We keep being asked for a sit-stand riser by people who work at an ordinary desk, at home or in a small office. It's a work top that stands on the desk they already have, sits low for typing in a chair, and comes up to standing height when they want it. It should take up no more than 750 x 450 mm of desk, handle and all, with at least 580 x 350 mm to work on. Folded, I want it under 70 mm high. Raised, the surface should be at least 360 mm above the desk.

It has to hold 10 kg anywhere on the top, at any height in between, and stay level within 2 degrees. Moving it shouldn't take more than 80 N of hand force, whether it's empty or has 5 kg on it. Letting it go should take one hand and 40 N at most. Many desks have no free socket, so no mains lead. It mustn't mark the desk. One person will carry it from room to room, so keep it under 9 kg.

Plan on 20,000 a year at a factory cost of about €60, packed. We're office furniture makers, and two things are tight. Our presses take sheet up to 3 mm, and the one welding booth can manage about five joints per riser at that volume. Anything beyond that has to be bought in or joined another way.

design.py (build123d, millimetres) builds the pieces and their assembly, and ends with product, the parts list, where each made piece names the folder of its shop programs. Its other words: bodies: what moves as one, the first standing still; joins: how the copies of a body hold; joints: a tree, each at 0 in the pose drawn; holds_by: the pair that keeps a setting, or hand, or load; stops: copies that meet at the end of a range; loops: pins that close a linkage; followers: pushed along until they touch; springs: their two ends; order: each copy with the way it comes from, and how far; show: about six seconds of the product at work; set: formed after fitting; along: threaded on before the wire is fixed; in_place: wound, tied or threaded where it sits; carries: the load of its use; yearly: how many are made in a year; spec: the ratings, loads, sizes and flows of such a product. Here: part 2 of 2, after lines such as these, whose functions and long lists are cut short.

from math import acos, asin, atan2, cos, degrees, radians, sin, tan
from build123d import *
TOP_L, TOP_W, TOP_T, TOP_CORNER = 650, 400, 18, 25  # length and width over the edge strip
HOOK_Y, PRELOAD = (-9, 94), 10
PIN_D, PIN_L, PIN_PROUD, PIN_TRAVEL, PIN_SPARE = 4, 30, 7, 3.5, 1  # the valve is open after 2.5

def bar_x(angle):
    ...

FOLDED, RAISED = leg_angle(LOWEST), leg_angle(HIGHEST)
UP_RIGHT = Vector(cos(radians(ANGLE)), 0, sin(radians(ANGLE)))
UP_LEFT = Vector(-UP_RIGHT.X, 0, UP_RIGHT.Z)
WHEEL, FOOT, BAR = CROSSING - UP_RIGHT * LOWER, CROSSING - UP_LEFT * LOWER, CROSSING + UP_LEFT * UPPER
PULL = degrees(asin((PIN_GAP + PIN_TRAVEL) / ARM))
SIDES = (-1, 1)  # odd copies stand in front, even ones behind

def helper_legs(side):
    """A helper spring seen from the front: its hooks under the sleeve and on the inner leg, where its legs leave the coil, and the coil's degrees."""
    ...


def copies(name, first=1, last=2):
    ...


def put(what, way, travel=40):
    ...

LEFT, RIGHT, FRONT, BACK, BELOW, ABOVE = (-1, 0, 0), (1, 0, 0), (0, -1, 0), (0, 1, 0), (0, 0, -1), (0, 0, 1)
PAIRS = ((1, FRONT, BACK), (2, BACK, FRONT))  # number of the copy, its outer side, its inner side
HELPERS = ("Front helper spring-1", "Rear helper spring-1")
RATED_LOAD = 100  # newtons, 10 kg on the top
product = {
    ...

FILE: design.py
    "stops": [
        {"joint": "release", "at": 0, "between": ["Handle-1", "Spring bracket-1"]},
        {"joint": "release", "at": PULL, "between": ["Handle-1", "Spring bracket-1"]},
    ],
    "springs": [{"copy": copy, "from": ["carriage", BAR + under + (0, s * HOOK_Y[0], 0)], "to": ["inner frame", BAR + over + (0, s * HOOK_Y[1], 0)]}
                for copy, s in zip(HELPERS, SIDES) for under, over in helper_legs(s)[:1]],

    "order": [
        {"put": ["Foot tube-1"]},
        put(copies("Inner leg"), UP_LEFT),
        *[step for n, out, mid in PAIRS for step in (put([f"Foot cap-{n}", f"Bush-{n + 4}"], out), put(f"Bush-{n + 6}", mid))],
        {"group": "carriage", "steps": [
            {"put": ["Sleeve-1"]}, put("Cross bar-1", FRONT), put("Cross bar-2", BACK),
            put(["Gas spring cylinder-1", "Gas spring rod-1", "Release pin-1"], LEFT, 330), put("Eye pin-1", FRONT), put("Eye pin clip-1", LEFT, 15),
            put("Glide-1", ABOVE), put(HELPERS[0], FRONT, 90), put(HELPERS[1], BACK, 90),
            *[put(f"{piece}-1", LEFT, 60) for piece in ("Rod nut", "Rod washer", "Rod seat", "Spring bracket", "Wave washer", "Jam nut", "Handle")],
            put("Handle pin-1", FRONT, 45), put("Handle pin clip-1", LEFT, 15)]},
        put("@carriage", ABOVE, 60),
        *[step for n, out, mid in PAIRS for step in (
            put(f"Roller-{n}", out), put(f"Axle-{n}", out, 80), put(f"Rail-{n}", out), put(f"Pivot spacer-{n}", out),
            {"group": f"leg {n}", "steps": [
                {"put": [f"Outer leg-{n}"]}, put(f"Wheel fork-{n}", -UP_RIGHT), put(f"Hinge plug-{n}", UP_RIGHT),
                put([f"Rivet-{n}", f"Rivet-{n + 2}"], out), put(f"Bush-{n}", out), put(f"Bush-{n + 2}", mid),
                put(f"Wheel-{n}", -UP_RIGHT), put([f"Bearing tube-{n}", f"Bearing tube-{n + 2}"], out),
                put(f"Wheel washer-{n}", out), put(f"Wheel screw-{n}", out), put(f"Wheel washer-{n + 2}", mid), put(f"Wheel nut-{n}", mid)]},
            put(f"@leg {n}", out), put(f"Pivot washer-{n}", out), put(f"Pivot bolt-{n}", out, 100),
            put(f"Pivot washer-{n + 2}", mid), put(f"Pivot nut-{n}", mid), put(f"Nut cap-{n}", mid))],
        {"group": "top", "steps": [
            {"put": ["Top-1"]}, {"put": ["Edge strip-1"], "in_place": "wound"},  # laid round from the coil and tapped into the slot
            put(copies("Insert", 1, 8) + copies("Bumper"), BELOW), put(copies("Hinge bracket") + copies("Post", 1, 4) + ["Carrying strap-1"], BELOW),
            put(copies("Countersunk screw", 1, 4) + copies("Board screw", 5, 9), BELOW, 50), put(copies("Post tip", 1, 4), BELOW)]},
        put("@top", ABOVE, 60),
        *[step for n, out, mid in PAIRS for step in (put(f"Hinge screw-{n}", out), put(f"Hinge nut-{n}", mid, 15))],
        put(copies("Board screw", 1, 4) + copies("Bracket screw", 1, 4), BELOW, 45),
    ],
    "show": [
        {"move": {"release": PULL}, "seconds": 0.4},
        {"move": {"stroke": bar_x(RAISED) - BAR.X}, "seconds": 1.2},
        {"move": {"stroke": bar_x(FOLDED) - BAR.X}, "seconds": 2.2},
        {"move": {"stroke": 0}, "seconds": 1.8},
        {"move": {"release": 0}, "seconds": 0.4},
    ],
    "carries": [{"on": ["Top-1"], "newtons": RATED_LOAD}],
    "spec": {
        "size": [None, TOP_W, None],
        "work": [{"drive": "release", "by": "hand", "out": "valve", "travel": PIN_TRAVEL, "newtons": 80}],
        "loads": [{"on": "Top-1", "newtons": RATED_LOAD, "way": BELOW}, {"joint": "release", "newtons": 200}],
    },
}
